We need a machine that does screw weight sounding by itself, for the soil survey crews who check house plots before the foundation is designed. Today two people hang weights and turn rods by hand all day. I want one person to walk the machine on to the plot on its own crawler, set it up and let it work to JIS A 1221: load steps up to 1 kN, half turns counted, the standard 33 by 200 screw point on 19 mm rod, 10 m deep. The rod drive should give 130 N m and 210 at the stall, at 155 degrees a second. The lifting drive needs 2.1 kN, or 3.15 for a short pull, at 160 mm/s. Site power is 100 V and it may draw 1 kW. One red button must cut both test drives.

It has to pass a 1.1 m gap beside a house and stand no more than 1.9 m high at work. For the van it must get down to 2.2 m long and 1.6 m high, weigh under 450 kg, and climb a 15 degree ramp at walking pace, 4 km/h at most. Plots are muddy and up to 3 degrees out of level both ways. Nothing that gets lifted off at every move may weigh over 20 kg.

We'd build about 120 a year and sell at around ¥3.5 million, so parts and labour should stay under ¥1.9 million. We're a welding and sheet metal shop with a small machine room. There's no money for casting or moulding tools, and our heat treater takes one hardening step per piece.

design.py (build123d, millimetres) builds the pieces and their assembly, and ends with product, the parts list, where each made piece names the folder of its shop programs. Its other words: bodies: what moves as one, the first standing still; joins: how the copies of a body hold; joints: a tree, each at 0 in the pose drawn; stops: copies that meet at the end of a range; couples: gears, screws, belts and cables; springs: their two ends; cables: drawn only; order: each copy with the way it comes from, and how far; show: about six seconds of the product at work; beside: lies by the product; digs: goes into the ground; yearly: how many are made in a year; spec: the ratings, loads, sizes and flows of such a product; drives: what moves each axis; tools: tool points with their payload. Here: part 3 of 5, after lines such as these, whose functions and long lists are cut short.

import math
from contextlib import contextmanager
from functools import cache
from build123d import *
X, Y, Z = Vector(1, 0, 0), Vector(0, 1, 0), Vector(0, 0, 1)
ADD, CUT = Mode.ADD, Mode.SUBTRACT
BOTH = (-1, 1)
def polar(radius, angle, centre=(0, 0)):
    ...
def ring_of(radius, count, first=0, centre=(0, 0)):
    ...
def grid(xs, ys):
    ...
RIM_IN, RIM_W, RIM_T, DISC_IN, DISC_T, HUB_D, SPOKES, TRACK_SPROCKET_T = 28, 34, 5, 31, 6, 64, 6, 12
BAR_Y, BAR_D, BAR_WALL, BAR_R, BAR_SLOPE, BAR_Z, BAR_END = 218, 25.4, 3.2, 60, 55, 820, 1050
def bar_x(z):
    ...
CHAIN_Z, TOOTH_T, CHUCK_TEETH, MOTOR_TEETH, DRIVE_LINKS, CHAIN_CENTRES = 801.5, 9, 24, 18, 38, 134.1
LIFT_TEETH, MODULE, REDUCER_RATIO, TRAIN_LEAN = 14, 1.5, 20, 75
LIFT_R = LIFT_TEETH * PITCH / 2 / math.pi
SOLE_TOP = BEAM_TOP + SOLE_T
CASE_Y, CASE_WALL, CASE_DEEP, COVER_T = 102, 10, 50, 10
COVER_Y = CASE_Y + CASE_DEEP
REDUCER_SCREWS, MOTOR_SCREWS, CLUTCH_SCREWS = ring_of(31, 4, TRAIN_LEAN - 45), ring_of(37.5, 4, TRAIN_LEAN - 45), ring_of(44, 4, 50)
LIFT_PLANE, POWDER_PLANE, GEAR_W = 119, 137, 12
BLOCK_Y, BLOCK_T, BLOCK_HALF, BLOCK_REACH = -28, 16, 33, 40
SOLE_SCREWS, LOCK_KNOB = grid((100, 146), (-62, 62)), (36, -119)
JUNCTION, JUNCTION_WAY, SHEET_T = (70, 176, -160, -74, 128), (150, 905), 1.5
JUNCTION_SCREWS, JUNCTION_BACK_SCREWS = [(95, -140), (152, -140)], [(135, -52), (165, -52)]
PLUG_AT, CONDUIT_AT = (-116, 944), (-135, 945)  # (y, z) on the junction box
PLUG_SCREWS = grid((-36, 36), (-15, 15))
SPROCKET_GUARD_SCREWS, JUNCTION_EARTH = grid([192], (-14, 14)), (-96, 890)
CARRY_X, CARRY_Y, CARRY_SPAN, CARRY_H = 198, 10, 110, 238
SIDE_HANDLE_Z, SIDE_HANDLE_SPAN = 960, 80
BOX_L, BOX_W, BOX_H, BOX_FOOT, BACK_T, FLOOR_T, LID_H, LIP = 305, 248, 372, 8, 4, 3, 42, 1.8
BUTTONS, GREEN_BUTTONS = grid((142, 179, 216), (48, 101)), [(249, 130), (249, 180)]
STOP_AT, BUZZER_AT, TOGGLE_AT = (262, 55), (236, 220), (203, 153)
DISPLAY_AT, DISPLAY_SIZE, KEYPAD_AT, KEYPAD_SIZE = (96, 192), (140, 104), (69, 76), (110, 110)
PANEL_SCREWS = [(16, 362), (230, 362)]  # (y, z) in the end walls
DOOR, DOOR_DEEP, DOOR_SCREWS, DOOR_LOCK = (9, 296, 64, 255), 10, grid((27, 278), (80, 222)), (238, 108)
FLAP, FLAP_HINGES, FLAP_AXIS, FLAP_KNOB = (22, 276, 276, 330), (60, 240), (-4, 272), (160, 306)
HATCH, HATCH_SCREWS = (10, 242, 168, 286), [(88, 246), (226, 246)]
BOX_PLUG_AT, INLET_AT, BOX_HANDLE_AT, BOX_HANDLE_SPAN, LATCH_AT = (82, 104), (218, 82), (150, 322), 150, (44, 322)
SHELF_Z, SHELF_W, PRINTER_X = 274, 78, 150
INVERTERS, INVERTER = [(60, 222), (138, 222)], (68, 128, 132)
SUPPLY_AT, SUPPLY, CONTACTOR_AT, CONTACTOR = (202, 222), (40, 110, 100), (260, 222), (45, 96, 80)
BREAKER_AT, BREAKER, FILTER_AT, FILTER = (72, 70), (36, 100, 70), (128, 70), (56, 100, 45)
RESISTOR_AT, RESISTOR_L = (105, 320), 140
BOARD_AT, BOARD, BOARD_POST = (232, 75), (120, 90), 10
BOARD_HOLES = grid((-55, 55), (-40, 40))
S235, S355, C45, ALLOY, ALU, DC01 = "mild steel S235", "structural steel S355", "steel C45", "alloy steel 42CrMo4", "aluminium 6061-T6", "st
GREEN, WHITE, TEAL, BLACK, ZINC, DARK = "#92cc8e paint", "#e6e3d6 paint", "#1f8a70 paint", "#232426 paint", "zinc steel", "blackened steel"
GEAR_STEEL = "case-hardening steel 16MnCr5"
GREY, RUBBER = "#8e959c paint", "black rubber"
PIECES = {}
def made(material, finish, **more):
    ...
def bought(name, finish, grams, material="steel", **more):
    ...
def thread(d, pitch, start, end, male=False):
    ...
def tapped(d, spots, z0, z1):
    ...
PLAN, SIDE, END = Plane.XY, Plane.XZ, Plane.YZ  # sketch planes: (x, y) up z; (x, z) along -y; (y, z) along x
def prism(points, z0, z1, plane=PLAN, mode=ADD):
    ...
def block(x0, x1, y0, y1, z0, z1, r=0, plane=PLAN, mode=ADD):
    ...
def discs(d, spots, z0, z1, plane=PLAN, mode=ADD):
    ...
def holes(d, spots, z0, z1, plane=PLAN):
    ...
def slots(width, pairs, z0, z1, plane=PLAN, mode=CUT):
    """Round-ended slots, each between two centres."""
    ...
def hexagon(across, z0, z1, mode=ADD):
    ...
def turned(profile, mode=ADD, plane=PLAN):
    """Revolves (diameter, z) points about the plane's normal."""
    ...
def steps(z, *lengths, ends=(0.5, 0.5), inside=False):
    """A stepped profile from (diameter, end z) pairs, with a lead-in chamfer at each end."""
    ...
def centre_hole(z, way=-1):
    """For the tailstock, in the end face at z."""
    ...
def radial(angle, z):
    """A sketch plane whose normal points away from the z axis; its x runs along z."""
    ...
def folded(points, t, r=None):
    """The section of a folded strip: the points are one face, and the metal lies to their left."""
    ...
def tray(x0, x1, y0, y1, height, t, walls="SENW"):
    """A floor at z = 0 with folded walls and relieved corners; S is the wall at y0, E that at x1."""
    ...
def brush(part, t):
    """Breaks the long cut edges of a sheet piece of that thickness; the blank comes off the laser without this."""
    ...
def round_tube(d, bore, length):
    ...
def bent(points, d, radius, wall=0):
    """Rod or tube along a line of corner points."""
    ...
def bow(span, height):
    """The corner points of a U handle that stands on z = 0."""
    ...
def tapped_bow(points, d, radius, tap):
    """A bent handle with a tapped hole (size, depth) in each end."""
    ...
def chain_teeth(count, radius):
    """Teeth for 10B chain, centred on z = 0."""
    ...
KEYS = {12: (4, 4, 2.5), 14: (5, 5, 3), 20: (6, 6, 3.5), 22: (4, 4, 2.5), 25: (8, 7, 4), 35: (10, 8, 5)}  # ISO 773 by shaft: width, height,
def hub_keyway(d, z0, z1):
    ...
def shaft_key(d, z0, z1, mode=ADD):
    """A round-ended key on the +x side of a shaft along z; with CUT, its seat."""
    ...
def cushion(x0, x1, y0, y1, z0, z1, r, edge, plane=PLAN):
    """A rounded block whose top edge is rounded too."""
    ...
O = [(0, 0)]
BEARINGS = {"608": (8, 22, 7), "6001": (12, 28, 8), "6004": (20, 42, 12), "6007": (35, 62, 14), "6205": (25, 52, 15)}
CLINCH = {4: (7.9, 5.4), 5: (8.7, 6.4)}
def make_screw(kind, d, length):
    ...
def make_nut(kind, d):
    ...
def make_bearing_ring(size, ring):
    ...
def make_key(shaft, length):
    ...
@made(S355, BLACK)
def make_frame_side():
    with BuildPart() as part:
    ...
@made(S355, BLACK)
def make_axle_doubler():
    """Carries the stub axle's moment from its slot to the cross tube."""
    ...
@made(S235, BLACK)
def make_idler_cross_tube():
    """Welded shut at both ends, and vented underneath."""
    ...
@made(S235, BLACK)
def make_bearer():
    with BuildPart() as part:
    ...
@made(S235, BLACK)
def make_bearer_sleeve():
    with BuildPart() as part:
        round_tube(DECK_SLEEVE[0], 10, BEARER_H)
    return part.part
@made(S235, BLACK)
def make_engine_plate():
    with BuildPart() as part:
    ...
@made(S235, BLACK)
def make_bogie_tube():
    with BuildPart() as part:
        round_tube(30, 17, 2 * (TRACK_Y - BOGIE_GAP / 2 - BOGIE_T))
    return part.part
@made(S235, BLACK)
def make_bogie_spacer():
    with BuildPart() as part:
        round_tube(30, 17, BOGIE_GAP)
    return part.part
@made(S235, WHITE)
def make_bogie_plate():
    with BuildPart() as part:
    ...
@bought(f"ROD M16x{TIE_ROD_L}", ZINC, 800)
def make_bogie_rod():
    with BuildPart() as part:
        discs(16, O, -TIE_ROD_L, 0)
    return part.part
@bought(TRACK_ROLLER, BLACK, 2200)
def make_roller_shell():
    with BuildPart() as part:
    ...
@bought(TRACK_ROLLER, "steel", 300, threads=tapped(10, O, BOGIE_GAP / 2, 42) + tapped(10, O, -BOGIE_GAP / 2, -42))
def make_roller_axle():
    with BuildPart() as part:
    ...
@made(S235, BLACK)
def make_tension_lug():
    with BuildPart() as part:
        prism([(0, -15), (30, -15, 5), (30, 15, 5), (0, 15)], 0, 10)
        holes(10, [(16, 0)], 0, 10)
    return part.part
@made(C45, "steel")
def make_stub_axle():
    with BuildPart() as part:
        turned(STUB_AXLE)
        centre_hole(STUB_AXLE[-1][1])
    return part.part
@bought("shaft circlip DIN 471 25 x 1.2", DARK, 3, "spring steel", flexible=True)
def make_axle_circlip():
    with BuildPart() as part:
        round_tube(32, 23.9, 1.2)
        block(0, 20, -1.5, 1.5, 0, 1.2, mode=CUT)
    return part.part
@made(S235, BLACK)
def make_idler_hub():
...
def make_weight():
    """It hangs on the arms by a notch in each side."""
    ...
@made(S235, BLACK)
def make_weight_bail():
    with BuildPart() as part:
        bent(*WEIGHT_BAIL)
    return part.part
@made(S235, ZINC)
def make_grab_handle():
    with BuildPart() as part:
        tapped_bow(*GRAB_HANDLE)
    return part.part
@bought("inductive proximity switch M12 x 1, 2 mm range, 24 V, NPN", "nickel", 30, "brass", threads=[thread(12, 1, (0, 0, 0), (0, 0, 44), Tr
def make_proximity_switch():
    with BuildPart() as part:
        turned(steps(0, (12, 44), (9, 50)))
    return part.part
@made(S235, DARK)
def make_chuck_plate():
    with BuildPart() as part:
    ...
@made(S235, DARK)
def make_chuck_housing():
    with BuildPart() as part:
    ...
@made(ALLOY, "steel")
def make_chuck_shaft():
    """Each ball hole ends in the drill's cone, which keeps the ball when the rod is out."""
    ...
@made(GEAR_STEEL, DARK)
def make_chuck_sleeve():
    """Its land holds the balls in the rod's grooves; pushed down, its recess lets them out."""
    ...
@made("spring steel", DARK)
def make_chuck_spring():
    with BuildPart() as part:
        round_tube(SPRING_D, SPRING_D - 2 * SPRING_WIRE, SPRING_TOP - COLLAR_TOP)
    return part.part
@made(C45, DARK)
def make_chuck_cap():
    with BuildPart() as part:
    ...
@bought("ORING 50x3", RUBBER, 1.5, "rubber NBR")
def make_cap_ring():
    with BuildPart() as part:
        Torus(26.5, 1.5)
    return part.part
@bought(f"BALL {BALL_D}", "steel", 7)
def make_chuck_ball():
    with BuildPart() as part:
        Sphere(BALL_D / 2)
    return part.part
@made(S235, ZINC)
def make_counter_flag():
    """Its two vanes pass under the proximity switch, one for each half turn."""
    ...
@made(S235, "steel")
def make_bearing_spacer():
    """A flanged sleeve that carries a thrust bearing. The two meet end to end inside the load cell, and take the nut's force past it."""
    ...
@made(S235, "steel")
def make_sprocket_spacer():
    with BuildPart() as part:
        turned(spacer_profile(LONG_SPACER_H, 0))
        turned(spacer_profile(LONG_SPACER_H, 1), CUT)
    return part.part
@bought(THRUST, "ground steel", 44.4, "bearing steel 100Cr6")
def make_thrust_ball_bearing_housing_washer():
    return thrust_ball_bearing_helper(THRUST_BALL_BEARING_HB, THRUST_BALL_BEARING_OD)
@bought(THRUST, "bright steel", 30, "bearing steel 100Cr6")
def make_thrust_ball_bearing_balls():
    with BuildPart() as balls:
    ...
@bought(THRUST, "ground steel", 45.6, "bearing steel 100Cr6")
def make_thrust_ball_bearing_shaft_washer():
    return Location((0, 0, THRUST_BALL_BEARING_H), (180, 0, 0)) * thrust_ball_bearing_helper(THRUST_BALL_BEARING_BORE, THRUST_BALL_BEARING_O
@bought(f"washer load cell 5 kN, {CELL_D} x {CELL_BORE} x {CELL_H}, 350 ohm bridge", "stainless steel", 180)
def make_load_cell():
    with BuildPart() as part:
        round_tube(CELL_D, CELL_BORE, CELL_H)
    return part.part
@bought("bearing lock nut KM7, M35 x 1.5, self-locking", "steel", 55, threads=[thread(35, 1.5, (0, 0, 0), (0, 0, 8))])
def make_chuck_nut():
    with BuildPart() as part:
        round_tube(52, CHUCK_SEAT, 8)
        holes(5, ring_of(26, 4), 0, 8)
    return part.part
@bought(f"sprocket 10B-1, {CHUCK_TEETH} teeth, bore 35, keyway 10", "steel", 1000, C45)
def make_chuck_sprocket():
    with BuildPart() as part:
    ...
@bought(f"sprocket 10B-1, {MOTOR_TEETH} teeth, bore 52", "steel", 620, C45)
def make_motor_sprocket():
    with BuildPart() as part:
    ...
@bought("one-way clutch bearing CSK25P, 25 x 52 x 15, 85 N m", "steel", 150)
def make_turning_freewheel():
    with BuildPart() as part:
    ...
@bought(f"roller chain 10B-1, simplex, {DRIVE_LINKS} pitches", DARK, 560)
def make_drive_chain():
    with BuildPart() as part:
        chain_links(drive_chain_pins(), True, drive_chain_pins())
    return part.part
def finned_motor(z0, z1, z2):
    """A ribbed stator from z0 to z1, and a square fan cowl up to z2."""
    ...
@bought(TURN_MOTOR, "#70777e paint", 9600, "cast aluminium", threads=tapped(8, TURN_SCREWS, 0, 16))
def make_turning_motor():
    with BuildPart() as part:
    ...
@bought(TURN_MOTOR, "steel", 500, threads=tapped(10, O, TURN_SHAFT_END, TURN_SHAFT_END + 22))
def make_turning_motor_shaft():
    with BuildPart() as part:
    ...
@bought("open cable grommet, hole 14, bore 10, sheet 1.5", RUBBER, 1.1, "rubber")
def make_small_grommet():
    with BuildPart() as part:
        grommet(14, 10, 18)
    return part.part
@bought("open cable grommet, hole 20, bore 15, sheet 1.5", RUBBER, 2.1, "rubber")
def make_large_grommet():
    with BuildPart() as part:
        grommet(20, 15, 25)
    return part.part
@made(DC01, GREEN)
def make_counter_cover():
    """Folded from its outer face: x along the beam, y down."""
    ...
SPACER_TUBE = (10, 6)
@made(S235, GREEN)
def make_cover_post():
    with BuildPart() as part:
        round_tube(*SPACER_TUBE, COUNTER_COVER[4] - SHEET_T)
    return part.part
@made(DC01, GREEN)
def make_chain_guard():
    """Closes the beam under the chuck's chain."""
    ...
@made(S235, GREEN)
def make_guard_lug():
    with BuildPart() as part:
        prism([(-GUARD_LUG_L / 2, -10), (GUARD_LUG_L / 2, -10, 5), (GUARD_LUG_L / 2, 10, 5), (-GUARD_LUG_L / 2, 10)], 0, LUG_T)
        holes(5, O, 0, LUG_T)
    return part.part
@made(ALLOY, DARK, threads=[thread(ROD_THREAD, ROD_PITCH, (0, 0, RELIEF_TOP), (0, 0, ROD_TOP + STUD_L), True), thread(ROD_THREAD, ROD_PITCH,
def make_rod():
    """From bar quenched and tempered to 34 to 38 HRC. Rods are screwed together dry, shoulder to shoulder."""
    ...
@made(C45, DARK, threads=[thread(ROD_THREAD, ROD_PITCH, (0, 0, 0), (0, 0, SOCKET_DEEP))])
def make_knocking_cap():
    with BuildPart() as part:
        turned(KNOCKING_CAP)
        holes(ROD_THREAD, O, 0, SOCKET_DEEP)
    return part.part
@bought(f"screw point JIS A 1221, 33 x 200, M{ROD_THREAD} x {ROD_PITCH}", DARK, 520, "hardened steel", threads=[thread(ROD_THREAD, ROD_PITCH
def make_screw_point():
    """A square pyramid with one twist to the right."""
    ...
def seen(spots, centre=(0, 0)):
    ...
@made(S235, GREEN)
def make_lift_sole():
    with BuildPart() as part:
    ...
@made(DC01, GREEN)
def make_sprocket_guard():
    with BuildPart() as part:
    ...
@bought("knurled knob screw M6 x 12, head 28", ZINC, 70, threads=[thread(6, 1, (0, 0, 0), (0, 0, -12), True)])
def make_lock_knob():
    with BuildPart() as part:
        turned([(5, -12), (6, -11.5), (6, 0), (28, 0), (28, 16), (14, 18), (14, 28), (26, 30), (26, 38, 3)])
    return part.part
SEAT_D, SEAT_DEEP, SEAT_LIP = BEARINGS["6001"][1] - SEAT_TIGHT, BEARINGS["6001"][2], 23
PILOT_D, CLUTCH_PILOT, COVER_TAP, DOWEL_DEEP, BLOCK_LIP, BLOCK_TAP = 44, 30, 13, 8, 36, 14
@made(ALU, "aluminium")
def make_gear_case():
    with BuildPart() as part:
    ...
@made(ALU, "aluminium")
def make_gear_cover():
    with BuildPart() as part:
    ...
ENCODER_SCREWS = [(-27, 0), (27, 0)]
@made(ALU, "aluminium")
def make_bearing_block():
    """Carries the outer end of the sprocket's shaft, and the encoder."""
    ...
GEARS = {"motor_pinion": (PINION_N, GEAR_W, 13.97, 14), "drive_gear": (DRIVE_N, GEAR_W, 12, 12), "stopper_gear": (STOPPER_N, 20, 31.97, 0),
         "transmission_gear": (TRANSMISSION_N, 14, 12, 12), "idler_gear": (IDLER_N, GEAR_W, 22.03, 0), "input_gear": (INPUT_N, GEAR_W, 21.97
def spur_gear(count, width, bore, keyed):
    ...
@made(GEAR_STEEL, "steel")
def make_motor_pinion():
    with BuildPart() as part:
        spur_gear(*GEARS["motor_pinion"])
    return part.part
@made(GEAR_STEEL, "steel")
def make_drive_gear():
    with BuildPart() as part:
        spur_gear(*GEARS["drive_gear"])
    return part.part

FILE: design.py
@made(GEAR_STEEL, "steel")
def make_stopper_gear():
    with BuildPart() as part:
        spur_gear(*GEARS["stopper_gear"])
    return part.part


@made(GEAR_STEEL, "steel")
def make_transmission_gear():
    with BuildPart() as part:
        spur_gear(*GEARS["transmission_gear"])
    return part.part


@made(GEAR_STEEL, "steel")
def make_idler_gear():
    with BuildPart() as part:
        spur_gear(*GEARS["idler_gear"])
    return part.part


@made(GEAR_STEEL, "steel")
def make_input_gear():
    with BuildPart() as part:
        spur_gear(*GEARS["input_gear"])
    return part.part


FLOOR_Y, FREEWHEEL_Y, CLUTCH_Y = CASE_Y + CASE_WALL, 114, COVER_Y + COVER_T
GEAR_SHAFT_KEY, OUTPUT_SHAFT_KEYS = (POWDER_PLANE + 1, POWDER_PLANE + 11), [(86, 96), (LIFT_PLANE + 2, LIFT_PLANE + 12), (180, 190)]
JOURNAL, FREEWHEEL_SEAT, GEAR_SEAT = 12.01, 12.02, 12.03  # ground
GEAR_SHAFT = steps(FLOOR_Y - SEAT_DEEP, (JOURNAL, FREEWHEEL_Y), (FREEWHEEL_SEAT, FREEWHEEL_Y + 20), (17, POWDER_PLANE), (GEAR_SEAT, POWDER_PLANE + GEAR_W), (JOURNAL, COVER_Y + SEAT_DEEP))


@made(C45, "steel")
def make_gear_shaft():
    with BuildPart() as part:
        turned(GEAR_SHAFT)
        shaft_key(12, *GEAR_SHAFT_KEY, CUT)
    return part.part


OUTPUT_SHAFT = steps(83, (11.96, 100), (JOURNAL, FLOOR_Y), (17, LIFT_PLANE), (GEAR_SEAT, LIFT_PLANE + 14), (11.96, 194))


@made(C45, "steel")
def make_output_shaft():
    with BuildPart() as part:
        turned(OUTPUT_SHAFT)
        centre_hole(OUTPUT_SHAFT[-1][1])
        for key in OUTPUT_SHAFT_KEYS:
            shaft_key(12, *key, CUT)
    return part.part


IDLER_BEARING_Y = POWDER_PLANE + 2.5
IDLER_PIN_SEAT = 10.04
IDLER_PIN = steps(IDLER_BEARING_Y - 2.5, (8, IDLER_BEARING_Y - 0.8), (6, IDLER_BEARING_Y), (8, IDLER_BEARING_Y + 7), (12, COVER_Y), (IDLER_PIN_SEAT, CLUTCH_Y - 0.5))


@made(C45, "steel")
def make_idler_pin():
    with BuildPart() as part:
        turned(IDLER_PIN)
    return part.part


@bought("DIN6799 6", DARK, 0.4, "spring steel", flexible=True)
def make_idler_clip():
    with BuildPart() as part:
        round_tube(12, 6, 0.7)
        prism([(0, -2.6), (3, -2.6), (6, -4), (6, 4), (3, 2.6), (0, 2.6)], 0, 0.7, mode=CUT)
    return part.part


@bought("one-way clutch bearing CSK12, 12 x 32 x 10, 9 N m", "steel", 40)
def make_lift_freewheel():
    with BuildPart() as part:
        turned(steps(0, (32, 10), ends=(0.3, 0.3)))
        holes(12, O, 0, 10)
    return part.part


LIFT_MOTOR = "three-phase brake motor 0.4 kW, 200 V, 1730 rpm, 2.2 N m, spring brake 4 N m 24 V, shaft 14"


@bought(LIFT_MOTOR, "#b9bec2 paint", 7700, "cast aluminium", threads=tapped(6, MOTOR_SCREWS, 0, 14))
def make_lift_motor():
    """Its flange is at z = 0 and its fan toward +z; the terminal box is on +x."""
    with BuildPart() as part:
        turned([(PILOT_D - 0.05, -4), (PILOT_D - 0.05, 0), (92, 0), (92, 16), (106, 24), (106, 36)])
        finned_motor(36, 150, 252)
        block(-24, 24, 165, 215, 50, 62, 4, END)
        cushion(-32, 32, 156, 226, 62, 96, 8, 6, END)
        holes(17.1, O, -4, 60)
        holes(6, MOTOR_SCREWS, 0, 14)
    return part.part


@bought(LIFT_MOTOR, "steel", 180)
def make_lift_motor_shaft():
    with BuildPart() as part:
        turned(steps(CASE_Y - 59, (17, POWDER_PLANE), (14, POWDER_PLANE + GEAR_W + 1)))
        shaft_key(14, POWDER_PLANE + 0.5, POWDER_PLANE + GEAR_W)
    return part.part


REDUCER = f"planetary reducer 76 mm, {REDUCER_RATIO}:1, 110 N m, output shaft 20"


@bought(REDUCER, DARK, 1500, threads=tapped(5, seen(REDUCER_SCREWS), CASE_Y, CASE_Y - 13))
def make_reducer_case():
    with BuildPart() as part:
        turned(steps(24, (52, 30), (76, CASE_Y), (SEAT_LIP - 0.05, CASE_Y + 1.5), ends=(1, 0.3)))
        holes(26.1, O, 24, 80)
        holes(20.1, O, 80, CASE_Y - 0.8)
        holes(16, O, 80, CASE_Y + 2)
        holes(5, seen(REDUCER_SCREWS), CASE_Y - 13, CASE_Y)
    return part.part


@bought(REDUCER, "steel", 34)
def make_reducer_sun():
    with BuildPart() as part:
        discs(20, O, 80, CASE_Y - 1)
        holes(12, O, 82, CASE_Y)
        hub_keyway(12, 82, CASE_Y)
    return part.part


ENCODER_Y = BLOCK_Y - BLOCK_T


@bought(REDUCER, "steel", 600)
def make_reducer_shaft():
    with BuildPart() as part:
        turned(steps(ENCODER_Y - 26, (8, ENCODER_Y + 4), (20, TOOTH_T / 2), (26, 79.5), ends=(0.5, 0)))
        shaft_key(20, -21, 3)
    return part.part


@bought(f"sprocket 10B-1, {LIFT_TEETH} teeth, bore 20, keyway 6, hardened", "steel", 380, C45, threads=[thread(6, 1, (0, 21, -16), (0, 10, -16))])
def make_lift_sprocket():
    with BuildPart() as part:
        chain_teeth(LIFT_TEETH, LIFT_R)
        turned(steps(-23, (42, 0)))
        holes(20, O, -23, 10)
        hub_keyway(20, -23, 10)
        holes(6, O, 0, 22, radial(90, -16))
    return part.part


ENCODER = "incremental encoder 40 mm, hollow shaft 8, 600 pulses, 24 V"


@bought(ENCODER, "black plastic", 90, "aluminium")
def make_encoder_case():
    with BuildPart() as part:
        slots(12, [ENCODER_SCREWS], -2, 0, mode=ADD)
        turned(steps(-18, (40, 0), ends=(1.5, 0)))
        holes(14.1, O, -18, 0)
        holes(4.5, ENCODER_SCREWS, -2, 0)
    return part.part


@bought(ENCODER, "brass", 22, "brass", threads=[thread(3, 0.5, (7, 0, -22), (4, 0, -22))])
def make_encoder_hub():
    with BuildPart() as part:
        turned(steps(-26, (14, -0.5), ends=(0, 0)))
        holes(8, O, -26, 0)
        holes(3, O, 0, 8, radial(0, -22))
    return part.part


POWDER = "magnetic powder clutch 2.5 N m, 24 V 0.6 A, hollow shaft 12"


@bought(POWDER, "#4a4f55 paint", 1300)
def make_powder_clutch():
    with BuildPart() as part:
        turned(steps(CLUTCH_Y - 3, (CLUTCH_PILOT - 0.05, CLUTCH_Y), (98, CLUTCH_Y + 5), (76, 200), ends=(0.3, 2)))
        holes(24.1, O, CLUTCH_Y - 3, 197)
        holes(5.5, seen(CLUTCH_SCREWS), CLUTCH_Y, CLUTCH_Y + 5)
    return part.part


@bought(POWDER, "steel", 68)
def make_powder_input():
    with BuildPart() as part:
        turned(steps(POWDER_PLANE - 1, (22, POWDER_PLANE + GEAR_W), (24, 175)))
        shaft_key(22, POWDER_PLANE + 1, POWDER_PLANE + 11)
        holes(16.4, O, POWDER_PLANE - 1, 175)
    return part.part


@bought(POWDER, "steel", 54)
def make_powder_output():
    with BuildPart() as part:
        discs(24, O, 175.5, 196.5)
        holes(12, O, 175, 197)
        hub_keyway(12, 175, 197)
    return part.part


JUNCTION_MID = (JUNCTION[0] + JUNCTION[1]) / 2

@made(DC01, GREEN)
def make_junction_box():
    """Folded from its outer face, and drawn in (x, -z) like the gear case."""
    with BuildPart() as part:
        x0, x1, y0, y1, height = JUNCTION
        tray(x0, x1, -SOLE_TOP - height, -SOLE_TOP, y1 - y0, SHEET_T)
        holes(4.5, seen([(JUNCTION_MID + s * SIDE_HANDLE_SPAN / 2, SIDE_HANDLE_Z) for s in BOTH]), 0, SHEET_T)
        holes(3.4, seen([(JUNCTION_MID + s * 32, 885) for s in BOTH]), 0, SHEET_T)
        holes(CLINCH[5][1], [(x, y - y0) for x, y in JUNCTION_SCREWS], SOLE_TOP, SOLE_TOP + SHEET_T, SIDE)
        holes(14, [(LIMIT_WAY[0], LIMIT_WAY[1] - y0)], SOLE_TOP, SOLE_TOP + SHEET_T, SIDE)
        holes(22.3, [(-CONDUIT_AT[1], CONDUIT_AT[0] - y0)], x0, x0 + SHEET_T, END)
        holes(4.5, [(-JUNCTION_EARTH[1], JUNCTION_EARTH[0] - y0)], x0, x0 + SHEET_T, END)
        plug = (-PLUG_AT[1], PLUG_AT[0] - y0)
        block(plug[0] - 15, plug[0] + 15, plug[1] - 26, plug[1] + 26, x1 - SHEET_T, x1, 3, END, CUT)
        holes(4.5, [(plug[0] + z, plug[1] + y) for y, z in PLUG_SCREWS], x1 - SHEET_T, x1, END)
    return part.part


@made(DC01, GREEN)
def make_junction_back():
    with BuildPart() as part:
        x0, x1, y0, y1, height = JUNCTION
        prism(folded([(y1, SOLE_TOP + height), (y1, SOLE_TOP), (y1 + 30, SOLE_TOP)], SHEET_T), x0, x1, END)
        block(x0, JUNCTION_BACK_SCREWS[0][0] - 7, y1 - 1, y1 + 31, SOLE_TOP - 1, SOLE_TOP + 5, mode=CUT)
        holes(4.5, JUNCTION_BACK_SCREWS, SOLE_TOP, SOLE_TOP + SHEET_T)
        holes(7, [SOLE_SCREWS[2]], SOLE_TOP, SOLE_TOP + SHEET_T)
        holes(20, [JUNCTION_WAY], -y1 - SHEET_T, -y1, SIDE)
    return part.part


@bought("terminal strip, 2 x 8 poles, 250 V 10 A", "black plastic", 60, "PBT-GF30 V0", threads=tapped(3, [(-32, 0), (32, 0)], 0, 8))
def make_terminal_strip():
    with BuildPart() as part:
        block(-38, 38, -14, 14, 0, 12)
        with Locations((0, 0, 16)):
            with GridLocations(8, 1, 9, 1):
                Box(1.2, 28, 8)
        holes(3, [(-32, 0), (32, 0)], 0, 8)
    return part.part


SIDE_HANDLE = bow(SIDE_HANDLE_SPAN, 34), 8, 14, (4, 11)


@made(S235, ZINC)
def make_side_handle():
    with BuildPart() as part:
        tapped_bow(*SIDE_HANDLE)
    return part.part


CARRY_HANDLE = bow(CARRY_SPAN, CARRY_H), 14, 22, (8, 16)


@made(S355, ZINC)
def make_carry_handle():
    with BuildPart() as part:
        tapped_bow(*CARRY_HANDLE)
    return part.part


@bought("rectangular connector, 24 poles, 250 V 10 A: panel housing with latch", GREY, 190, "aluminium A380", threads=tapped(4, PLUG_SCREWS, 0, 8))
def make_plug_base():
    with BuildPart() as part:
        block(-42, 42, -21, 21, 0, 8, 4)
        block(-31, 31, -19, 19, 8, 24, 4)
        block(-24, 24, -13, 13, -6, 36, 2)
        for s in BOTH:
            block(s * 36.3, s * 37.5, -9, 9, 8, 42)
            prism([(s * 35.5, 38), (s * 36.4, 38), (s * 36.4, 42)], -9, 9, SIDE)
        holes(4, PLUG_SCREWS, 0, 8)
    return part.part


@bought("rectangular connector, 24 poles, 250 V 10 A: hood with gland M25", GREY, 260, "aluminium A380")
def make_plug_hood():
    with BuildPart() as part:
        cushion(-36, 36, -21, 21, 24, 88, 5, 4)
        hexagon(34, 88, 96)
        turned([(33, 96), (33, 100), (36, 101), (36, 112), (30, 114), (26, 122)])
        block(-24.05, 24.05, -13.05, 13.05, 24, 36, 2, mode=CUT)
        for s in BOTH:
            block(s * 35, s * 36, -10, 10, 37.95, 43, mode=CUT)
    return part.part


PANEL_THREAD = [thread(22, 1, (0, 0, 0), (0, 0, -14), True)]


@bought("panel nut M22 x 1", "black plastic", 2, "PA6", threads=[thread(22, 1, (0, 0, 0), (0, 0, 5))])
def make_panel_nut():
    with BuildPart() as part:
        round_tube(29, 22, 5)
    return part.part


@bought("circular connector 22 mm with plug, 12 poles, 250 V 10 A", "#7d8489 paint", 140, "aluminium A380", threads=PANEL_THREAD)
def make_round_connector():
    with BuildPart() as part:
        turned([(22, -16), (22, 0), (44, 0), (44, 5), (32, 5), (32, 16), (40, 17), (40, 34), (33, 36), (33, 52), (36, 53), (36, 66), (28, 68), (26, 80)])
    return part.part


# ================================================================ control box
def corners_of(centre, size, inset=6):
    return grid((centre[0] - size[0] / 2 + inset, centre[0] + size[0] / 2 - inset), (centre[1] - size[1] / 2 + inset, centre[1] + size[1] / 2 - inset))


def ears_of(centre, size):
    """The two screws of a device on the back wall."""
    return [(centre[0], centre[1] + s * (size[1] / 2 - 6)) for s in BOTH]

SHELL_H, BACK_Y, UPSTAND = BOX_H - 2 * SHEET_T, BOX_W - BACK_T, 10
HANDLE_FEET = [(BOX_HANDLE_AT[0] + s * BOX_HANDLE_SPAN / 2, BOX_HANDLE_AT[1]) for s in BOTH]
LATCH_FEET = [(LATCH_AT[0], LATCH_AT[1] + dz) for dz in (-12, 12)]
DEVICES = [*[(at, INVERTER) for at in INVERTERS], (SUPPLY_AT, SUPPLY), (CONTACTOR_AT, CONTACTOR), (BREAKER_AT, BREAKER), (FILTER_AT, FILTER)]
BOARD_POSTS = [(BOARD_AT[0] + x, BOARD_AT[1] + z) for x, z in BOARD_HOLES]
RESISTOR_EARS = [(s * (RESISTOR_L / 2 - 6), 0) for s in BOTH]
EARTH_AT = (24, 130)


@made(DC01, GREEN)
def make_box_shell():
    with BuildPart() as part:
        prism(folded([(0, BOX_W), (0, 0), (BOX_L, 0), (BOX_L, BOX_W)], SHEET_T), 0, SHELL_H)
        block(DOOR[0] + 32, DOOR[1] - 32, DOOR[2] + 12, DOOR[3] - 12, -SHEET_T, 0, 6, SIDE, CUT)
        block(FLAP[0] + 60, FLAP[1] - 60, FLAP[2] + 4, FLAP[3] - 12, -SHEET_T, 0, 4, SIDE, CUT)
        holes(CLINCH[5][1], DOOR_SCREWS, -SHEET_T, 0, SIDE)
        holes(CLINCH[4][1], PANEL_SCREWS, 0, BOX_L, END)
        holes(6.6, HANDLE_FEET, 0, BOX_L, END)
        holes(3.4, LATCH_FEET, 0, BOX_L, END)
        block(HATCH[0] + 95, HATCH[1] - 36, HATCH[2] + 14, HATCH[3] - 14, 0, SHEET_T, 6, END, CUT)
        holes(CLINCH[5][1], HATCH_SCREWS, 0, SHEET_T, END)
        block(BOX_PLUG_AT[0] - 26, BOX_PLUG_AT[0] + 26, BOX_PLUG_AT[1] - 15, BOX_PLUG_AT[1] + 15, 0, SHEET_T, 3, END, CUT)
        holes(4.5, [(BOX_PLUG_AT[0] + y, BOX_PLUG_AT[1] + z) for y, z in PLUG_SCREWS], 0, SHEET_T, END)
        holes(3.4, [(BOX_PLUG_AT[0] + y, BOX_PLUG_AT[1] + 32) for y in (-25, 25)], 0, SHEET_T, END)
        holes(22.3, [INLET_AT], 0, SHEET_T, END)
    return part.part


@made(S235, GREEN)
def make_box_back(brushed=True):
    with BuildPart() as part:
        block(SHEET_T, BOX_L - SHEET_T, 0, BOX_H + UPSTAND, 0, BACK_T)
        if brushed:
            brush(part, BACK_T)
        holes(4, [spot for device in DEVICES for spot in ears_of(*device)] + [(RESISTOR_AT[0] + x, RESISTOR_AT[1]) for x, _ in RESISTOR_EARS] + [EARTH_AT], 0, BACK_T)
        holes(3, BOARD_POSTS, 0, BACK_T)
    return part.part


@made(S235, GREEN)
def make_box_floor():
    with BuildPart() as part:
        prism([(SHEET_T, SHEET_T, 2), (BOX_L - SHEET_T, SHEET_T, 2), (BOX_L - SHEET_T, BACK_Y), (SHEET_T, BACK_Y)], 0, FLOOR_T)
    return part.part


PRINTER_FEET = [(PRINTER_X + s * 45, 40) for s in BOTH]


@made(S235, GREEN)
def make_box_shelf():
    with BuildPart() as part:
        prism([(SHEET_T, SHEET_T, 2), (BOX_L - SHEET_T, SHEET_T, 2), (BOX_L - SHEET_T, SHELF_W), (SHEET_T, SHELF_W)], 0, FLOOR_T)
        holes(4.5, PRINTER_FEET, 0, FLOOR_T)
    return part.part


def from_above(spots):
    """The panel and the lid are folded face down: their y is the box's -y."""
    return [(x, -y) for x, y in spots]

PANEL_HOLES = BUTTONS + GREEN_BUTTONS + [BUZZER_AT, TOGGLE_AT, STOP_AT]


@made(DC01, GREEN)
def make_box_panel(brushed=True):
    with BuildPart() as part:
        tray(-LIP, BOX_L + LIP, 0.2 - BACK_Y, LIP, 17, SHEET_T, "ENW")
        if brushed:
            brush(part, SHEET_T)
        holes(22.3, from_above(PANEL_HOLES), 0, SHEET_T)
        for (x, y), (w, h) in ((DISPLAY_AT, DISPLAY_SIZE), (KEYPAD_AT, KEYPAD_SIZE)):
            block(x - w / 2 + 12, x + w / 2 - 12, -y - h / 2 + 12, -y + h / 2 - 12, 0, SHEET_T, 2, mode=CUT)
            holes(3.4, from_above(corners_of((x, y), (w, h))), 0, SHEET_T)
        holes(4.5, [(-y, BOX_H - z) for y, z in PANEL_SCREWS], -LIP, BOX_L + LIP, END)
    return part.part


@made(DC01, GREEN)
def make_box_lid(brushed=True):
    """Its rear wall is low, and swings over the back wall's upstand."""
    with BuildPart() as part:
        tray(-LIP, BOX_L + LIP, 0.5 - BOX_W, LIP, LID_H, SHEET_T)
        block(-0.2, BOX_L + 0.2, -BOX_W, 2.1 - BOX_W, LID_H - UPSTAND - 2, LID_H, mode=CUT)
        if brushed:
            brush(part, SHEET_T)
    return part.part


@made(DC01, GREEN)
def make_box_door():
    """Drawn in (x, -z), its outer face at z = 0."""
    with BuildPart() as part:
        tray(DOOR[0], DOOR[1], -DOOR[3], -DOOR[2], DOOR_DEEP, SHEET_T)
        holes(5.5, seen(DOOR_SCREWS), 0, SHEET_T)
        holes(12.2, seen([DOOR_LOCK]), 0, SHEET_T)
    return part.part


@made(S235, GREEN)
def make_door_boss():
    with BuildPart() as part:
        round_tube(*SPACER_TUBE, DOOR_DEEP - SHEET_T)
    return part.part


@bought("key switch 12 mm, 24 V 1 A", "nickel", 20, "zinc", threads=[thread(12, 1.5, (0, 0, 0), (0, 0, -12), True)])
def make_door_key_switch():
    with BuildPart() as part:
        turned(steps(-16, (12, 0), (17, 3), ends=(0.5, 1)))
        block(-0.8, 0.8, -4, 4, 0, 3, mode=CUT)
    return part.part


@made(DC01, GREEN)
def make_box_flap(brushed=True):
    with BuildPart() as part:
        block(*FLAP, 0, SHEET_T, 3)
        if brushed:
            brush(part, SHEET_T)
        holes(4.5, [FLAP_KNOB], 0, SHEET_T)
    return part.part


@bought("knob 16 with M4 insert", "nickel", 10, "brass", threads=tapped(4, O, 0, 9))
def make_flap_knob():
    with BuildPart() as part:
        turned([(10, 0), (10, 5), (16, 7), (16, 13, 2)])
        holes(4, O, 0, 9)
    return part.part


FLAP_HINGE = "weld-on friction hinge 26 mm, 0.3 N m, stop at 90 degrees"


@bought(FLAP_HINGE, GREEN, 6)
def make_flap_hinge_base():
    """The pin lies along z; +x points to the box, +y down."""
    with BuildPart() as part:
        block(2.5, 4, 2.9, 14, -13, 13)
        for s in BOTH:
            discs(5, O, *sorted((s * 5.2, s * 13)))
            block(1, 4, 0, 4, *sorted((s * 5.2, s * 13)))
        discs(2.5, O, -13, 13)
    return part.part


@bought(FLAP_HINGE, GREEN, 5)
def make_flap_hinge_leaf():
    with BuildPart() as part:
        block(1, 2.5, -18, -4.2, -13, 13)
        block(0, 2, -6, 0, -5, 5)
        discs(5, O, -5, 5)
        holes(2.55, O, -5, 5)
    return part.part


LID_HINGE = "weld-on strap hinge 40 mm, 270 degrees"


@bought(LID_HINGE, GREEN, 50)
def make_lid_hinge_strap():
    """The pin lies along x; drawn with the lid shut."""
    with BuildPart() as part:
        block(0, 40, -4, -2, -84, -8)
        block(0, 19.8, -4, -2, -8, 0)
        discs(7, O, 0, 19.8, END)
        discs(3.5, O, 0, 42, END)
        discs(6, O, 40.2, 42, END)
    return part.part


@bought(LID_HINGE, GREEN, 25)
def make_lid_hinge_leaf():
    with BuildPart() as part:
        block(0, 40, -34, -8, -5, -3)
        block(20, 40, -8, 0, -5, -3)
        discs(7, O, 20, 40, END)
        holes(3.6, O, 20, 40, END)
    return part.part


@made(DC01, GREEN)
def make_box_hatch(brushed=True):
    with BuildPart() as part:
        block(*HATCH, 0, SHEET_T, 3)
        if brushed:
            brush(part, SHEET_T)
        holes(5.5, HATCH_SCREWS, 0, SHEET_T)
    return part.part


BOX_HANDLE = bow(BOX_HANDLE_SPAN, 48), 16, 28, (6, 15)


@made("aluminium 6061-T4", "aluminium")
def make_box_handle():
    with BuildPart() as part:
        tapped_bow(*BOX_HANDLE)
    return part.part


@made(S235, ZINC)
def make_handle_backing():
    with BuildPart() as part:
        block(HANDLE_FEET[0][0] - 16, HANDLE_FEET[1][0] + 14, BOX_HANDLE_AT[1] - 22, BOX_HANDLE_AT[1] + 22, 0, FLOOR_T, 4)
        holes(6.6, HANDLE_FEET, 0, FLOOR_T)
    return part.part


@bought("toggle latch 50 x 18 with wire bail", "stainless steel", 25, threads=tapped(3, [(0, -12), (0, 12)], 0, 6))
def make_lid_latch():
    with BuildPart() as part:
        block(-9, 9, -18, 18, 0, 6, 2)
        prism([(-30, 8), (-28, 10), (14, 12, 3), (18, 6), (-16, 6)], -8, 8, END)
        for s in BOTH:
            block(s * 8, s * 10.5, -22, 6, 6, 8.5)
        block(-10.5, 10.5, -22, -19.5, 6, 8.5)  # the bail hangs open; it swings up into the catch plate's hook
        holes(3, [(0, -12), (0, 12)], 0, 6)
    return part.part


@bought("weld-on catch plate 14 x 42, joggled", "stainless steel", 13)
def make_latch_keeper():
    with BuildPart() as part:
        prism([(-10, 0), (8, 0), (8, 2.8), (-31.5, 2.8), (-31.5, 6), (-28, 6), (-28, 7.6), (-34, 7.6), (-34, 0.8), (-10, 0.8)], -7, 7, END)
    return part.part


@bought("hinged cover for rectangular connector, 24 poles", "#5d6166 plastic", 35, "PA6", threads=tapped(3, [(-25, 0), (25, 0)], 0, 8))
def make_plug_cover():
    with BuildPart() as part:
        block(-32, 32, -6, 6, 0, 10, 2)
        cushion(-38, 38, -4, 40, 10, 24, 5, 3)
        holes(3, [(-25, 0), (25, 0)], 0, 8)
    return part.part


@bought("mains inlet 22 mm with plug, 2 poles and earth, 125 V 15 A", "#4b4f54 plastic", 70, "PA6 V0", threads=PANEL_THREAD)
def make_power_inlet():
    with BuildPart() as part:
        turned([(22, -16), (22, 0), (38, 0), (38, 4), (28, 4), (28, 10), (34, 11), (34, 26), (26, 28), (22, 44), (14, 52)])
    return part.part


@bought(f"FOOT 20x{BOX_FOOT}", RUBBER, 3, "rubber")
def make_box_foot():
    with BuildPart() as part:
        turned([(17, -BOX_FOOT), (20, 0)])
    return part.part


@bought("FOOT 20x9", RUBBER, 3, "rubber")
def make_lid_stop():
    with BuildPart() as part:
        turned([(17, -9), (20, 0)])
    return part.part


def panel_device(head):
    turned([(18, -36), (18, -14), (22, -14), (22, 0), *head])

BOOT = [(30, 0), (30, 22, 5)]


@bought("push button 22 mm with rubber boot, 1 NO, 24 V", "#d8b877 plastic", 25, "PA6", threads=PANEL_THREAD)
def make_push_button():
    with BuildPart() as part:
        panel_device(BOOT)
    return part.part


@bought("push button 22 mm with rubber boot, green, 1 NO, 24 V", "#b5c795 plastic", 25, "PA6", threads=PANEL_THREAD)
def make_green_button():
    with BuildPart() as part:
        panel_device(BOOT)
    return part.part


STOP_BUTTON = "emergency stop button 22 mm, 40 mm head, twist release, 2 NC"
EMERGENCY_STOP_D = 22  # threaded body in the hole
EMERGENCY_STOP_COLLAR = 29.5  # collar diameter
EMERGENCY_STOP_COLLAR_H = 11  # collar height
EMERGENCY_STOP_HEAD = 40  # mushroom head diameter
EMERGENCY_STOP_HEAD_H = 19  # head height
EMERGENCY_STOP_RISE = 39  # head's top above the panel, without a key
EMERGENCY_STOP_TRAVEL = 5  # travel to the latch
EMERGENCY_STOP_KEY_D = 0  # lock barrel in the head, 0 for twist release
EMERGENCY_STOP_PANEL = 2  # panel thickness that it is drawn for
EMERGENCY_STOP_MAX_PANEL = 5  # thickest panel
EMERGENCY_STOP_NUT = 29  # fixing ring diameter
EMERGENCY_STOP_NUT_H = 6  # fixing ring height
EMERGENCY_STOP_DEEP = 47  # depth behind the panel's front, without solder tabs
EMERGENCY_STOP_BLOCK_W = 10  # width of one contact block
EMERGENCY_STOP_BLOCK_L = 38  # length of the contact blocks
EMERGENCY_STOP_BLOCKS = 2  # contact blocks side by side
EMERGENCY_STOP_SCREW = 5.5  # head of a terminal screw, turned from behind (0: solder tabs)
EMERGENCY_STOP_TERM_W = 0  # solder tab's width (0: screw terminals)
EMERGENCY_STOP_TERM_T = 0  # solder tab's thickness
EMERGENCY_STOP_TERM_L = 0  # solder tab's length


@bought(STOP_BUTTON, "black plastic", 14, "PA6", threads=[thread(22, 1.5, (0, 0, -13), (0, 0, -0.5), True)])
def make_emergency_stop_body():
    with BuildPart() as body:
        Cylinder(EMERGENCY_STOP_COLLAR / 2, EMERGENCY_STOP_COLLAR_H, align=(Align.CENTER, Align.CENTER, Align.MIN))
        fillet(body.edges().group_by(Axis.Z)[-1], 1.2)
        Cylinder(EMERGENCY_STOP_D / 2, EMERGENCY_STOP_MAX_PANEL + EMERGENCY_STOP_NUT_H + 2, rotation=(180, 0, 0), align=(Align.CENTER, Align.CENTER, Align.MIN))
        with Locations((0, 0, EMERGENCY_STOP_COLLAR_H)):
            Cylinder(0.41 * EMERGENCY_STOP_D + 0.15, 2 * EMERGENCY_STOP_TRAVEL + 2, mode=Mode.SUBTRACT)  # the head's stem slides here
    return body.part


@bought(STOP_BUTTON, "#d8404a plastic", 14, "PA6")
def make_emergency_stop_head():
    with BuildPart() as head:
        with Locations((0, 0, EMERGENCY_STOP_RISE - EMERGENCY_STOP_HEAD_H / 2)):
            Cylinder(EMERGENCY_STOP_HEAD / 2, EMERGENCY_STOP_HEAD_H)
        fillet(head.edges().group_by(Axis.Z)[-1], 0.5 * EMERGENCY_STOP_HEAD_H)
        fillet(head.edges().group_by(Axis.Z)[0], 1.5)
        with Locations((0, 0, EMERGENCY_STOP_COLLAR_H - 0.8)):
            Cylinder(0.41 * EMERGENCY_STOP_D, EMERGENCY_STOP_RISE - EMERGENCY_STOP_COLLAR_H - 2, align=(Align.CENTER, Align.CENTER, Align.MIN))
        if EMERGENCY_STOP_KEY_D:
            with Locations((0, 0, EMERGENCY_STOP_RISE - 1)):
                Cylinder(EMERGENCY_STOP_KEY_D / 2, 5, align=(Align.CENTER, Align.CENTER, Align.MIN))
            with Locations((0, 0, EMERGENCY_STOP_RISE + 4)):
                Box(2, 0.55 * EMERGENCY_STOP_KEY_D, 6, mode=Mode.SUBTRACT)  # keyway
        else:
            with BuildSketch(Plane.XY.offset(EMERGENCY_STOP_RISE)):  # arrows that show the way to turn
                for a in (0, 120, 240):
                    SlotArc(CenterArc((0, 0), 0.19 * EMERGENCY_STOP_HEAD, a, 60), 0.035 * EMERGENCY_STOP_HEAD)
                    with Locations(Location((0.19 * EMERGENCY_STOP_HEAD * math.cos(math.radians(a)), 0.19 * EMERGENCY_STOP_HEAD * math.sin(math.radians(a)), 0), (0, 0, a + 30))):
                        RegularPolygon(0.07 * EMERGENCY_STOP_HEAD, 3)
            extrude(amount=-0.7, mode=Mode.SUBTRACT)
    return head.part


@bought(STOP_BUTTON, "grey plastic", 4, "PA6", threads=[thread(22, 1.5, (0, 0, -8), (0, 0, -2))])
def make_emergency_stop_nut():
    with BuildPart() as nut:
        with Locations((0, 0, -EMERGENCY_STOP_PANEL - EMERGENCY_STOP_NUT_H / 2)):
            Cylinder(EMERGENCY_STOP_NUT / 2, EMERGENCY_STOP_NUT_H)
            with PolarLocations(EMERGENCY_STOP_NUT / 2, 12):
                Cylinder(0.05 * EMERGENCY_STOP_NUT, EMERGENCY_STOP_NUT_H, mode=Mode.SUBTRACT)
            Cylinder(EMERGENCY_STOP_D / 2, EMERGENCY_STOP_NUT_H, mode=Mode.SUBTRACT)
    return nut.part


@bought(STOP_BUTTON, "grey plastic", 28, "PA6")
def make_emergency_stop_contacts():
    top = -EMERGENCY_STOP_MAX_PANEL - EMERGENCY_STOP_NUT_H - 2
    with BuildPart() as contacts:
        with Locations((0, 0, top - 3)):
            Box(EMERGENCY_STOP_COLLAR, EMERGENCY_STOP_COLLAR, 6)  # coupling on the body's end
        fillet(contacts.edges().filter_by(Axis.Z), 2)
        with Locations((0, 0, (top - 6 - EMERGENCY_STOP_DEEP) / 2)):
            with GridLocations(EMERGENCY_STOP_BLOCK_W, 0, EMERGENCY_STOP_BLOCKS, 1):
                Box(EMERGENCY_STOP_BLOCK_W - 0.3, EMERGENCY_STOP_BLOCK_L, EMERGENCY_STOP_DEEP + top - 6)
        if EMERGENCY_STOP_SCREW:
            with GridLocations(EMERGENCY_STOP_BLOCK_W, EMERGENCY_STOP_BLOCK_L, EMERGENCY_STOP_BLOCKS, 2):
                with Locations((0, 0, 8 - EMERGENCY_STOP_DEEP)):
                    Box(4.5, 12, 4.5, mode=Mode.SUBTRACT)  # the wire goes in at the block's end
            with GridLocations(EMERGENCY_STOP_BLOCK_W, EMERGENCY_STOP_BLOCK_L - 10, EMERGENCY_STOP_BLOCKS, 2):
                with Locations((0, 0, -EMERGENCY_STOP_DEEP)):
                    Cylinder(EMERGENCY_STOP_SCREW / 2 + 0.5, 6, mode=Mode.SUBTRACT)
                with Locations((0, 0, 2.2 - EMERGENCY_STOP_DEEP)):
                    Cylinder(EMERGENCY_STOP_SCREW / 2, 2.4)  # terminal screw, sunk
                with Locations((0, 0, 1 - EMERGENCY_STOP_DEEP)):
                    Box(EMERGENCY_STOP_SCREW, 1, 1.6, mode=Mode.SUBTRACT)
        else:
            with Locations((0, 0, -EMERGENCY_STOP_DEEP - EMERGENCY_STOP_TERM_L / 2)):
                with GridLocations(EMERGENCY_STOP_BLOCK_W, EMERGENCY_STOP_BLOCK_L - 1.6 * EMERGENCY_STOP_TERM_W, EMERGENCY_STOP_BLOCKS, 2):
                    Box(EMERGENCY_STOP_TERM_W, EMERGENCY_STOP_TERM_T, EMERGENCY_STOP_TERM_L)
    return contacts.part


@bought("panel buzzer 22 mm, 24 V", "#b9b49a plastic", 20, "ABS", threads=PANEL_THREAD)
def make_buzzer():
    with BuildPart() as part:
        panel_device([(29, 0), (29, 10, 3)])
    return part.part


@bought("toggle switch 22 mm with boot, 24 V", "black plastic", 25, "PA6", threads=PANEL_THREAD)
def make_mode_switch():
    with BuildPart() as part:
        panel_device([(26, 0), (26, 3), (15, 4), (13, 12), (7, 15), (7, 30, 3)])
    return part.part


def bezel(size, height, depth):
    w, h = size[0] / 2, size[1] / 2
    cushion(-w, w, -h, h, 0, height, 3, 1)
    block(12.5 - w, w - 12.5, 12.5 - h, h - 12.5, -depth, 0, 2)
    holes(3, corners_of((0, 0), size), 0, height - 1)

DISPLAY = "graphic LCD panel 4.7 inch, 320 x 240, 5 V, with bezel"


@bought(DISPLAY, "#22262b plastic", 220, "ABS", threads=tapped(3, corners_of((0, 0), DISPLAY_SIZE), 0, 5))
def make_display_bezel():
    with BuildPart() as part:
        bezel(DISPLAY_SIZE, 6, 24)
        block(-45.2, 45.2, -34.2, 34.2, 3, 6, mode=CUT)
    return part.part


@bought(DISPLAY, "#8fd0a4 plastic", 30, "glass")
def make_display_glass():
    with BuildPart() as part:
        block(-45, 45, -34, 34, 3, 4.5)
    return part.part


KEYPAD = "keypad 4 x 4, sealed, with bezel"


@bought(KEYPAD, "#4d5664 plastic", 120, "ABS", threads=tapped(3, corners_of((0, 0), KEYPAD_SIZE), 0, 5))
def make_keypad_bezel():
    with BuildPart() as part:
        bezel(KEYPAD_SIZE, 6, 12)
        block(-42, 42, -42, 42, 3, 6, mode=CUT)
    return part.part


@bought(KEYPAD, "white plastic", 25, "silicone")
def make_keypad_keys():
    with BuildPart() as part:
        block(-42, 42, -42, 42, 3, 4)
        with Locations((0, 0, 5.5)):
            with GridLocations(21, 21, 4, 4):
                Box(18, 18, 3)
    return part.part


def wall_device(size):
    """A case with an ear and a terminal step at top and bottom."""
    w, h, deep = size[0] / 2, size[1] / 2, size[2]
    block(-w, w, -h, h, 0, 4)
    block(-w, w, 12 - h, h - 12, 4, deep - 14)
    cushion(-w, w, 26 - h, h - 26, deep - 14, deep, 2, 1.5)
    holes(4.5, ears_of((0, 0), size), 0, 4)


@bought("inverter 0.4 kW, 100 V single phase in, 200 V 2.5 A three phase out", "#2c2f33 plastic", 1000, "PC-ABS V0")
def make_inverter():
    with BuildPart() as part:
        wall_device(INVERTER)
    return part.part


def terminal_block(size, end, mode=ADD):
    """The insulating block that is let into the top (1) or bottom (-1) of a metal case."""
    block(-14, 14, *sorted((end * (size[1] / 2 - 12), end * (size[1] / 2 - 22))), max(size[2] - 52, 8), size[2] - 14, mode=mode)

SUPPLY_UNIT, FILTER_UNIT = "enclosed power supply 100 V to 24 V 2.5 A, 60 W", "mains noise filter 250 V 20 A"


@bought(SUPPLY_UNIT, "aluminium", 385, "aluminium")
def make_power_supply():
    with BuildPart() as part:
        wall_device(SUPPLY)
        terminal_block(SUPPLY, -1, CUT)
    return part.part


@bought(SUPPLY_UNIT, "black plastic", 15, "PBT-GF30 V0")
def make_power_supply_terminals():
    with BuildPart() as part:
        terminal_block(SUPPLY, -1)
    return part.part


@bought("contactor 2 poles 20 A, coil 24 V", "#c9cbc8 plastic", 380, "PA6 V0")
def make_contactor():
    with BuildPart() as part:
        wall_device(CONTACTOR)
    return part.part


@bought("earth leakage circuit breaker 2 poles, 100 V 15 A, 30 mA", "#dddcd5 plastic", 220, "PA6 V0")
def make_breaker():
    with BuildPart() as part:
        wall_device(BREAKER)
        block(-6, 6, -2, 8, BREAKER[2], BREAKER[2] + 9)
    return part.part


@bought(FILTER_UNIT, "nickel", 400)
def make_noise_filter():
    with BuildPart() as part:
        wall_device(FILTER)
        for end in BOTH:
            terminal_block(FILTER, end, CUT)
    return part.part


@bought(FILTER_UNIT, "black plastic", 10, "PBT-GF30 V0")
def make_noise_filter_terminals():
    with BuildPart() as part:
        terminal_block(FILTER, -1)
    return part.part


@bought("aluminium housed braking resistor 80 W, 200 ohm, with thermal switch", "aluminium", 220, "aluminium")
def make_braking_resistor():
    with BuildPart() as part:
        block(-RESISTOR_L / 2, RESISTOR_L / 2, -20, 20, 0, 4)
        block(12 - RESISTOR_L / 2, RESISTOR_L / 2 - 12, -20, 20, 4, 20)
        holes(4.5, RESISTOR_EARS, 0, 4)
    return part.part


@bought("thermal printer 58 mm with memory card slot, 24 V", "black plastic", 450, "ABS", threads=tapped(4, [(-45, 0), (45, 0)], 0, 9))
def make_printer():
    with BuildPart() as part:
        cushion(-60, 60, -30, 34, 0, 44, 4, 3)
        block(-45, 15, -30, -22, 28, 30, mode=CUT)
        block(24, 54, -30, -22, 12, 16, mode=CUT)
        holes(4, [(-45, 0), (45, 0)], 0, 9)
    return part.part


@bought("hexagon standoff M3 x 10, male and female", "brass", 2, "brass", threads=[thread(3, 0.5, (0, 0, 0), (0, 0, -5), True), *tapped(3, O, BOARD_POST, 3)])
def make_board_post():
    with BuildPart() as part:
        hexagon(5.5, 0, BOARD_POST)
        discs(3, O, -5, 0)
        holes(3, O, 3, BOARD_POST)
    return part.part


@made("FR4", "green")
def make_main_board():
    with BuildPart() as part:
        block(-BOARD[0] / 2, BOARD[0] / 2, -BOARD[1] / 2, BOARD[1] / 2, 0, 1.6)
        holes(3.2, BOARD_HOLES, 0, 1.6)
    return part.part


@bought("ring terminal M4, 2.5 mm2", "tin", 0.7, "copper")
def make_earth_tag():
    with BuildPart() as part:
        discs(9, O, 0, 0.8)
        block(-2.5, 2.5, -16, 0, 0, 0.8)
        holes(4.3, O, 0, 0.8)
    return part.part


# ================================================================ cable reel, lying on its stand
REEL = "cable reel 125 V 15 A, 30 m"


@bought(REEL, "#3f78c4 plastic", 900, "PP")
def make_reel_drum():
    with BuildPart() as part:
        turned([(252, 16), (256, 20), (256, 30), (246, 34), (150, 34), (150, 160)])
    return part.part


@bought(REEL, RUBBER, 4200, "rubber")
def make_reel_coil():
    with BuildPart() as part:
        turns = [(d, 34 + 10.5 * k + dz) for k in range(12) for d, dz in ((216, 0), (226, 3), (226, 7.5))]
        turned([*turns, (216, 160)])
        holes(150, O, 34, 160)
    return part.part


@bought(REEL, "#e8ecf4 plastic", 700, "PP")
def make_reel_face():
    with BuildPart() as part:
        turned([(246, 160), (256, 164), (256, 176), (242, 178), (236, 172), (166, 172), (160, 182), (70, 182), (64, 194, 5)])
        discs(20, [polar(102, 68)], 172, 214)
        discs(36, ring_of(56, 3, 50), 182, 189)
        holes(4, [pin for socket in ring_of(56, 3, 50) for pin in ring_of(7, 3, 0, socket)], 171, 189)
    return part.part


@bought(REEL, BLACK, 700)
def make_reel_stand():
    with BuildPart() as part:
        bent([(225, -95, 8), (-70, -95, 8), (-70, 95, 8), (225, 95, 8)], 16, 40)
        block(-30, 30, -95, 95, 8, 16)
        discs(22, [(225, -95), (225, 95)], 0, 130)
    return part.part


@bought("rubber mains plug, 2 poles and earth, 125 V 15 A", RUBBER, 35, "rubber")
def make_mains_plug():
    with BuildPart() as part:
        turned([(28, -15), (28, 10), (14, 30)])
        discs(4, ring_of(7, 3), -32, -15)
    return part.part


# ================================================================ putting it together, in the order of assembly
PLACES, STANDARD, BODIES, JOINS = {}, {}, {"carrier": []}, []
JOINTS, STOPS, COUPLES, CABLES = [], [], [], []
OPEN = [{"steps": [], "body": "carrier"}]
ORIGIN = Location()


def on(at, up=Z, x=None):
    """A place whose z axis points along up."""
    return Plane(at, x or (Y if abs(Vector(up).X) > 0.9 else X), up).location


def side(y, x=0, z=0):
    """For a plate drawn in (x, z): its thickness runs from y toward -y."""
    return on((x, y, z), -Y)


def across(at, y=0, angle=0):
    """For the lift unit: axis along +y through (x, z), turned by angle from +x toward +z."""
    c, s = polar(1, angle)
    return on((at[0], y, at[1]), Y, Vector(c, 0, s))


def way_of(place, way=Z):
    return (place * Pos(way)).position - place.position


def copy_of(piece, place, body=None, **joins):
    PLACES.setdefault(piece, []).append(place)
    name = f"{piece}-{len(PLACES[piece])}"
    BODIES.setdefault(body or OPEN[-1]["body"], []).append(name)
    for how, others in joins.items():
        JOINS.extend([name, other, how] for other in ([others] if isinstance(others, str) else others))
    return name


def step(names, way=Z, travel=60):
    """way: where it comes from, a list of moves from its place outward, or how it is made up in place."""
    how = {"in_place": way} if isinstance(way, str) else {"path": [list(move) for move in way]} if isinstance(way, list) else {"from": list(way), "travel": travel}
    OPEN[-1]["steps"].append({"put": list(names), **(how if OPEN[-1]["steps"] else {})})
    return names


def put(piece, place=ORIGIN, way=Z, travel=60, body=None, **joins):
    return step([copy_of(piece, place, body, **joins)], way, travel)[0]


@contextmanager
def group(name, way=Z, travel=60, body=None):
    """What is built aside, and then fitted as one."""
    OPEN.append({"steps": [], "body": body or OPEN[-1]["body"]})
    yield
    done = OPEN.pop()["steps"]
    OPEN[-1]["steps"].append({"group": name, "steps": done})
    first = all("group" in earlier for earlier in OPEN[-1]["steps"])
    step([f"@{name}"], way, travel)
    if first:
        OPEN[-1]["steps"][-1] = {"put": [f"@{name}"]}

def standard(piece, code, finish, *shape):
    PIECES[piece], STANDARD[piece] = {"bought": code, "finish": finish}, shape
    return piece


def screw(kind, d, length, at, up=Z, body=None, then=()):
    """then: the moves that lead on from its hole to the open."""
    # Screws in tapped holes of the crawler, carriage and column go in with thread locker
    code = {"Cap screw": "ISO4762", "Hex bolt": "ISO4017", "Pan screw": "ISO7045", "Sunk screw": "ISO10642", "Set screw": "ISO4026"}[kind]
    piece = standard(f"{kind} M{d}x{length}", f"{code} M{d}x{length}", ZINC if kind in ("Hex bolt", "Pan screw") else DARK, make_screw, kind, d, length)
    return put(piece, on(at, up), [up * (length + 2), *then] if then else up, length + 2, body)


def nut(kind, d, at, up=Z, travel=20, **joins):
    code = {"Nut": f"ISO4032 M{d}", "Lock nut": f"ISO7040 M{d}", "Thin nut": f"ISO4035 M{d}" + "x1.5" * (d == 12), "Sensor nut": f"ISO4035 M{d}x1", "Clinch nut": f"CLINCH M{d}"}[kind]
    return put(standard(f"{kind} M{d}", code, ZINC, make_nut, kind, d), on(at, up), up, travel, **joins)


def ball_bearing(size, place, way, travel, inner, outer, outer_fit="press"):
    """inner, outer: the body of that ring, and its seat."""
    code = "deep groove ball bearing {}-2RS, {} x {} x {}".format(size, *BEARINGS[size])
    rings = [copy_of(standard(f"Bearing {size} {ring}", code, "steel", make_bearing_ring, size, ring), place, body, **{fit: seat}) for ring, fit, (body, seat) in (("inner", "press", inner), ("outer", outer_fit, outer))]
    return step(rings, way, travel)


def key(shaft, length, place, seat, body=None):
    w, h, _ = KEYS[shaft]
    return put(standard(f"Key {w}x{h}x{length}", f"parallel key DIN6885 A {w} x {h} x {length}", "steel", make_key, shaft, length), place, way_of(place, X), 10, body, press=seat)


def joint(name, kind, parent, at, axis, **more):
    """Each joint moves the body of the same name."""
    JOINTS.append({"name": name, "type": kind, "on": parent, "moves": name, "at": list(at), "axis": list(axis), **more})


def stop(name, at, *between):
    STOPS.append({"joint": name, "at": at, "between": list(between)})


def couple(follows, drive, *between, **more):
    COUPLES.append({"follows": follows, "drive": drive, "between": list(between), **more})


SIDES = {-1: "near", 1: "far"}
SHIFT_AT = Pos(bar_x(SHIFT_Z), BAR_Y, SHIFT_Z) * Rot(0, -BAR_SLOPE, 0)


def build_wheel(place, hub_piece):
    out = way_of(place)
    hub = put(hub_piece, place)
    if hub_piece == "Drive hub":
        put("Track sprocket", place * Rot(0, 0, 90) * Pos(0, 0, -TRACK_SPROCKET_T / 2), out, 70, weld=hub)
    for s, face in ((1, place), (-1, place * Rot(180, 0, 0))):
        disc = put("Spoke disc", face * Pos(0, 0, DISC_IN), out * s, 50, weld=hub)
        rim = put("Wheel rim", face * Pos(0, 0, RIM_IN), out * s, 50, weld=disc)
    return hub, rim
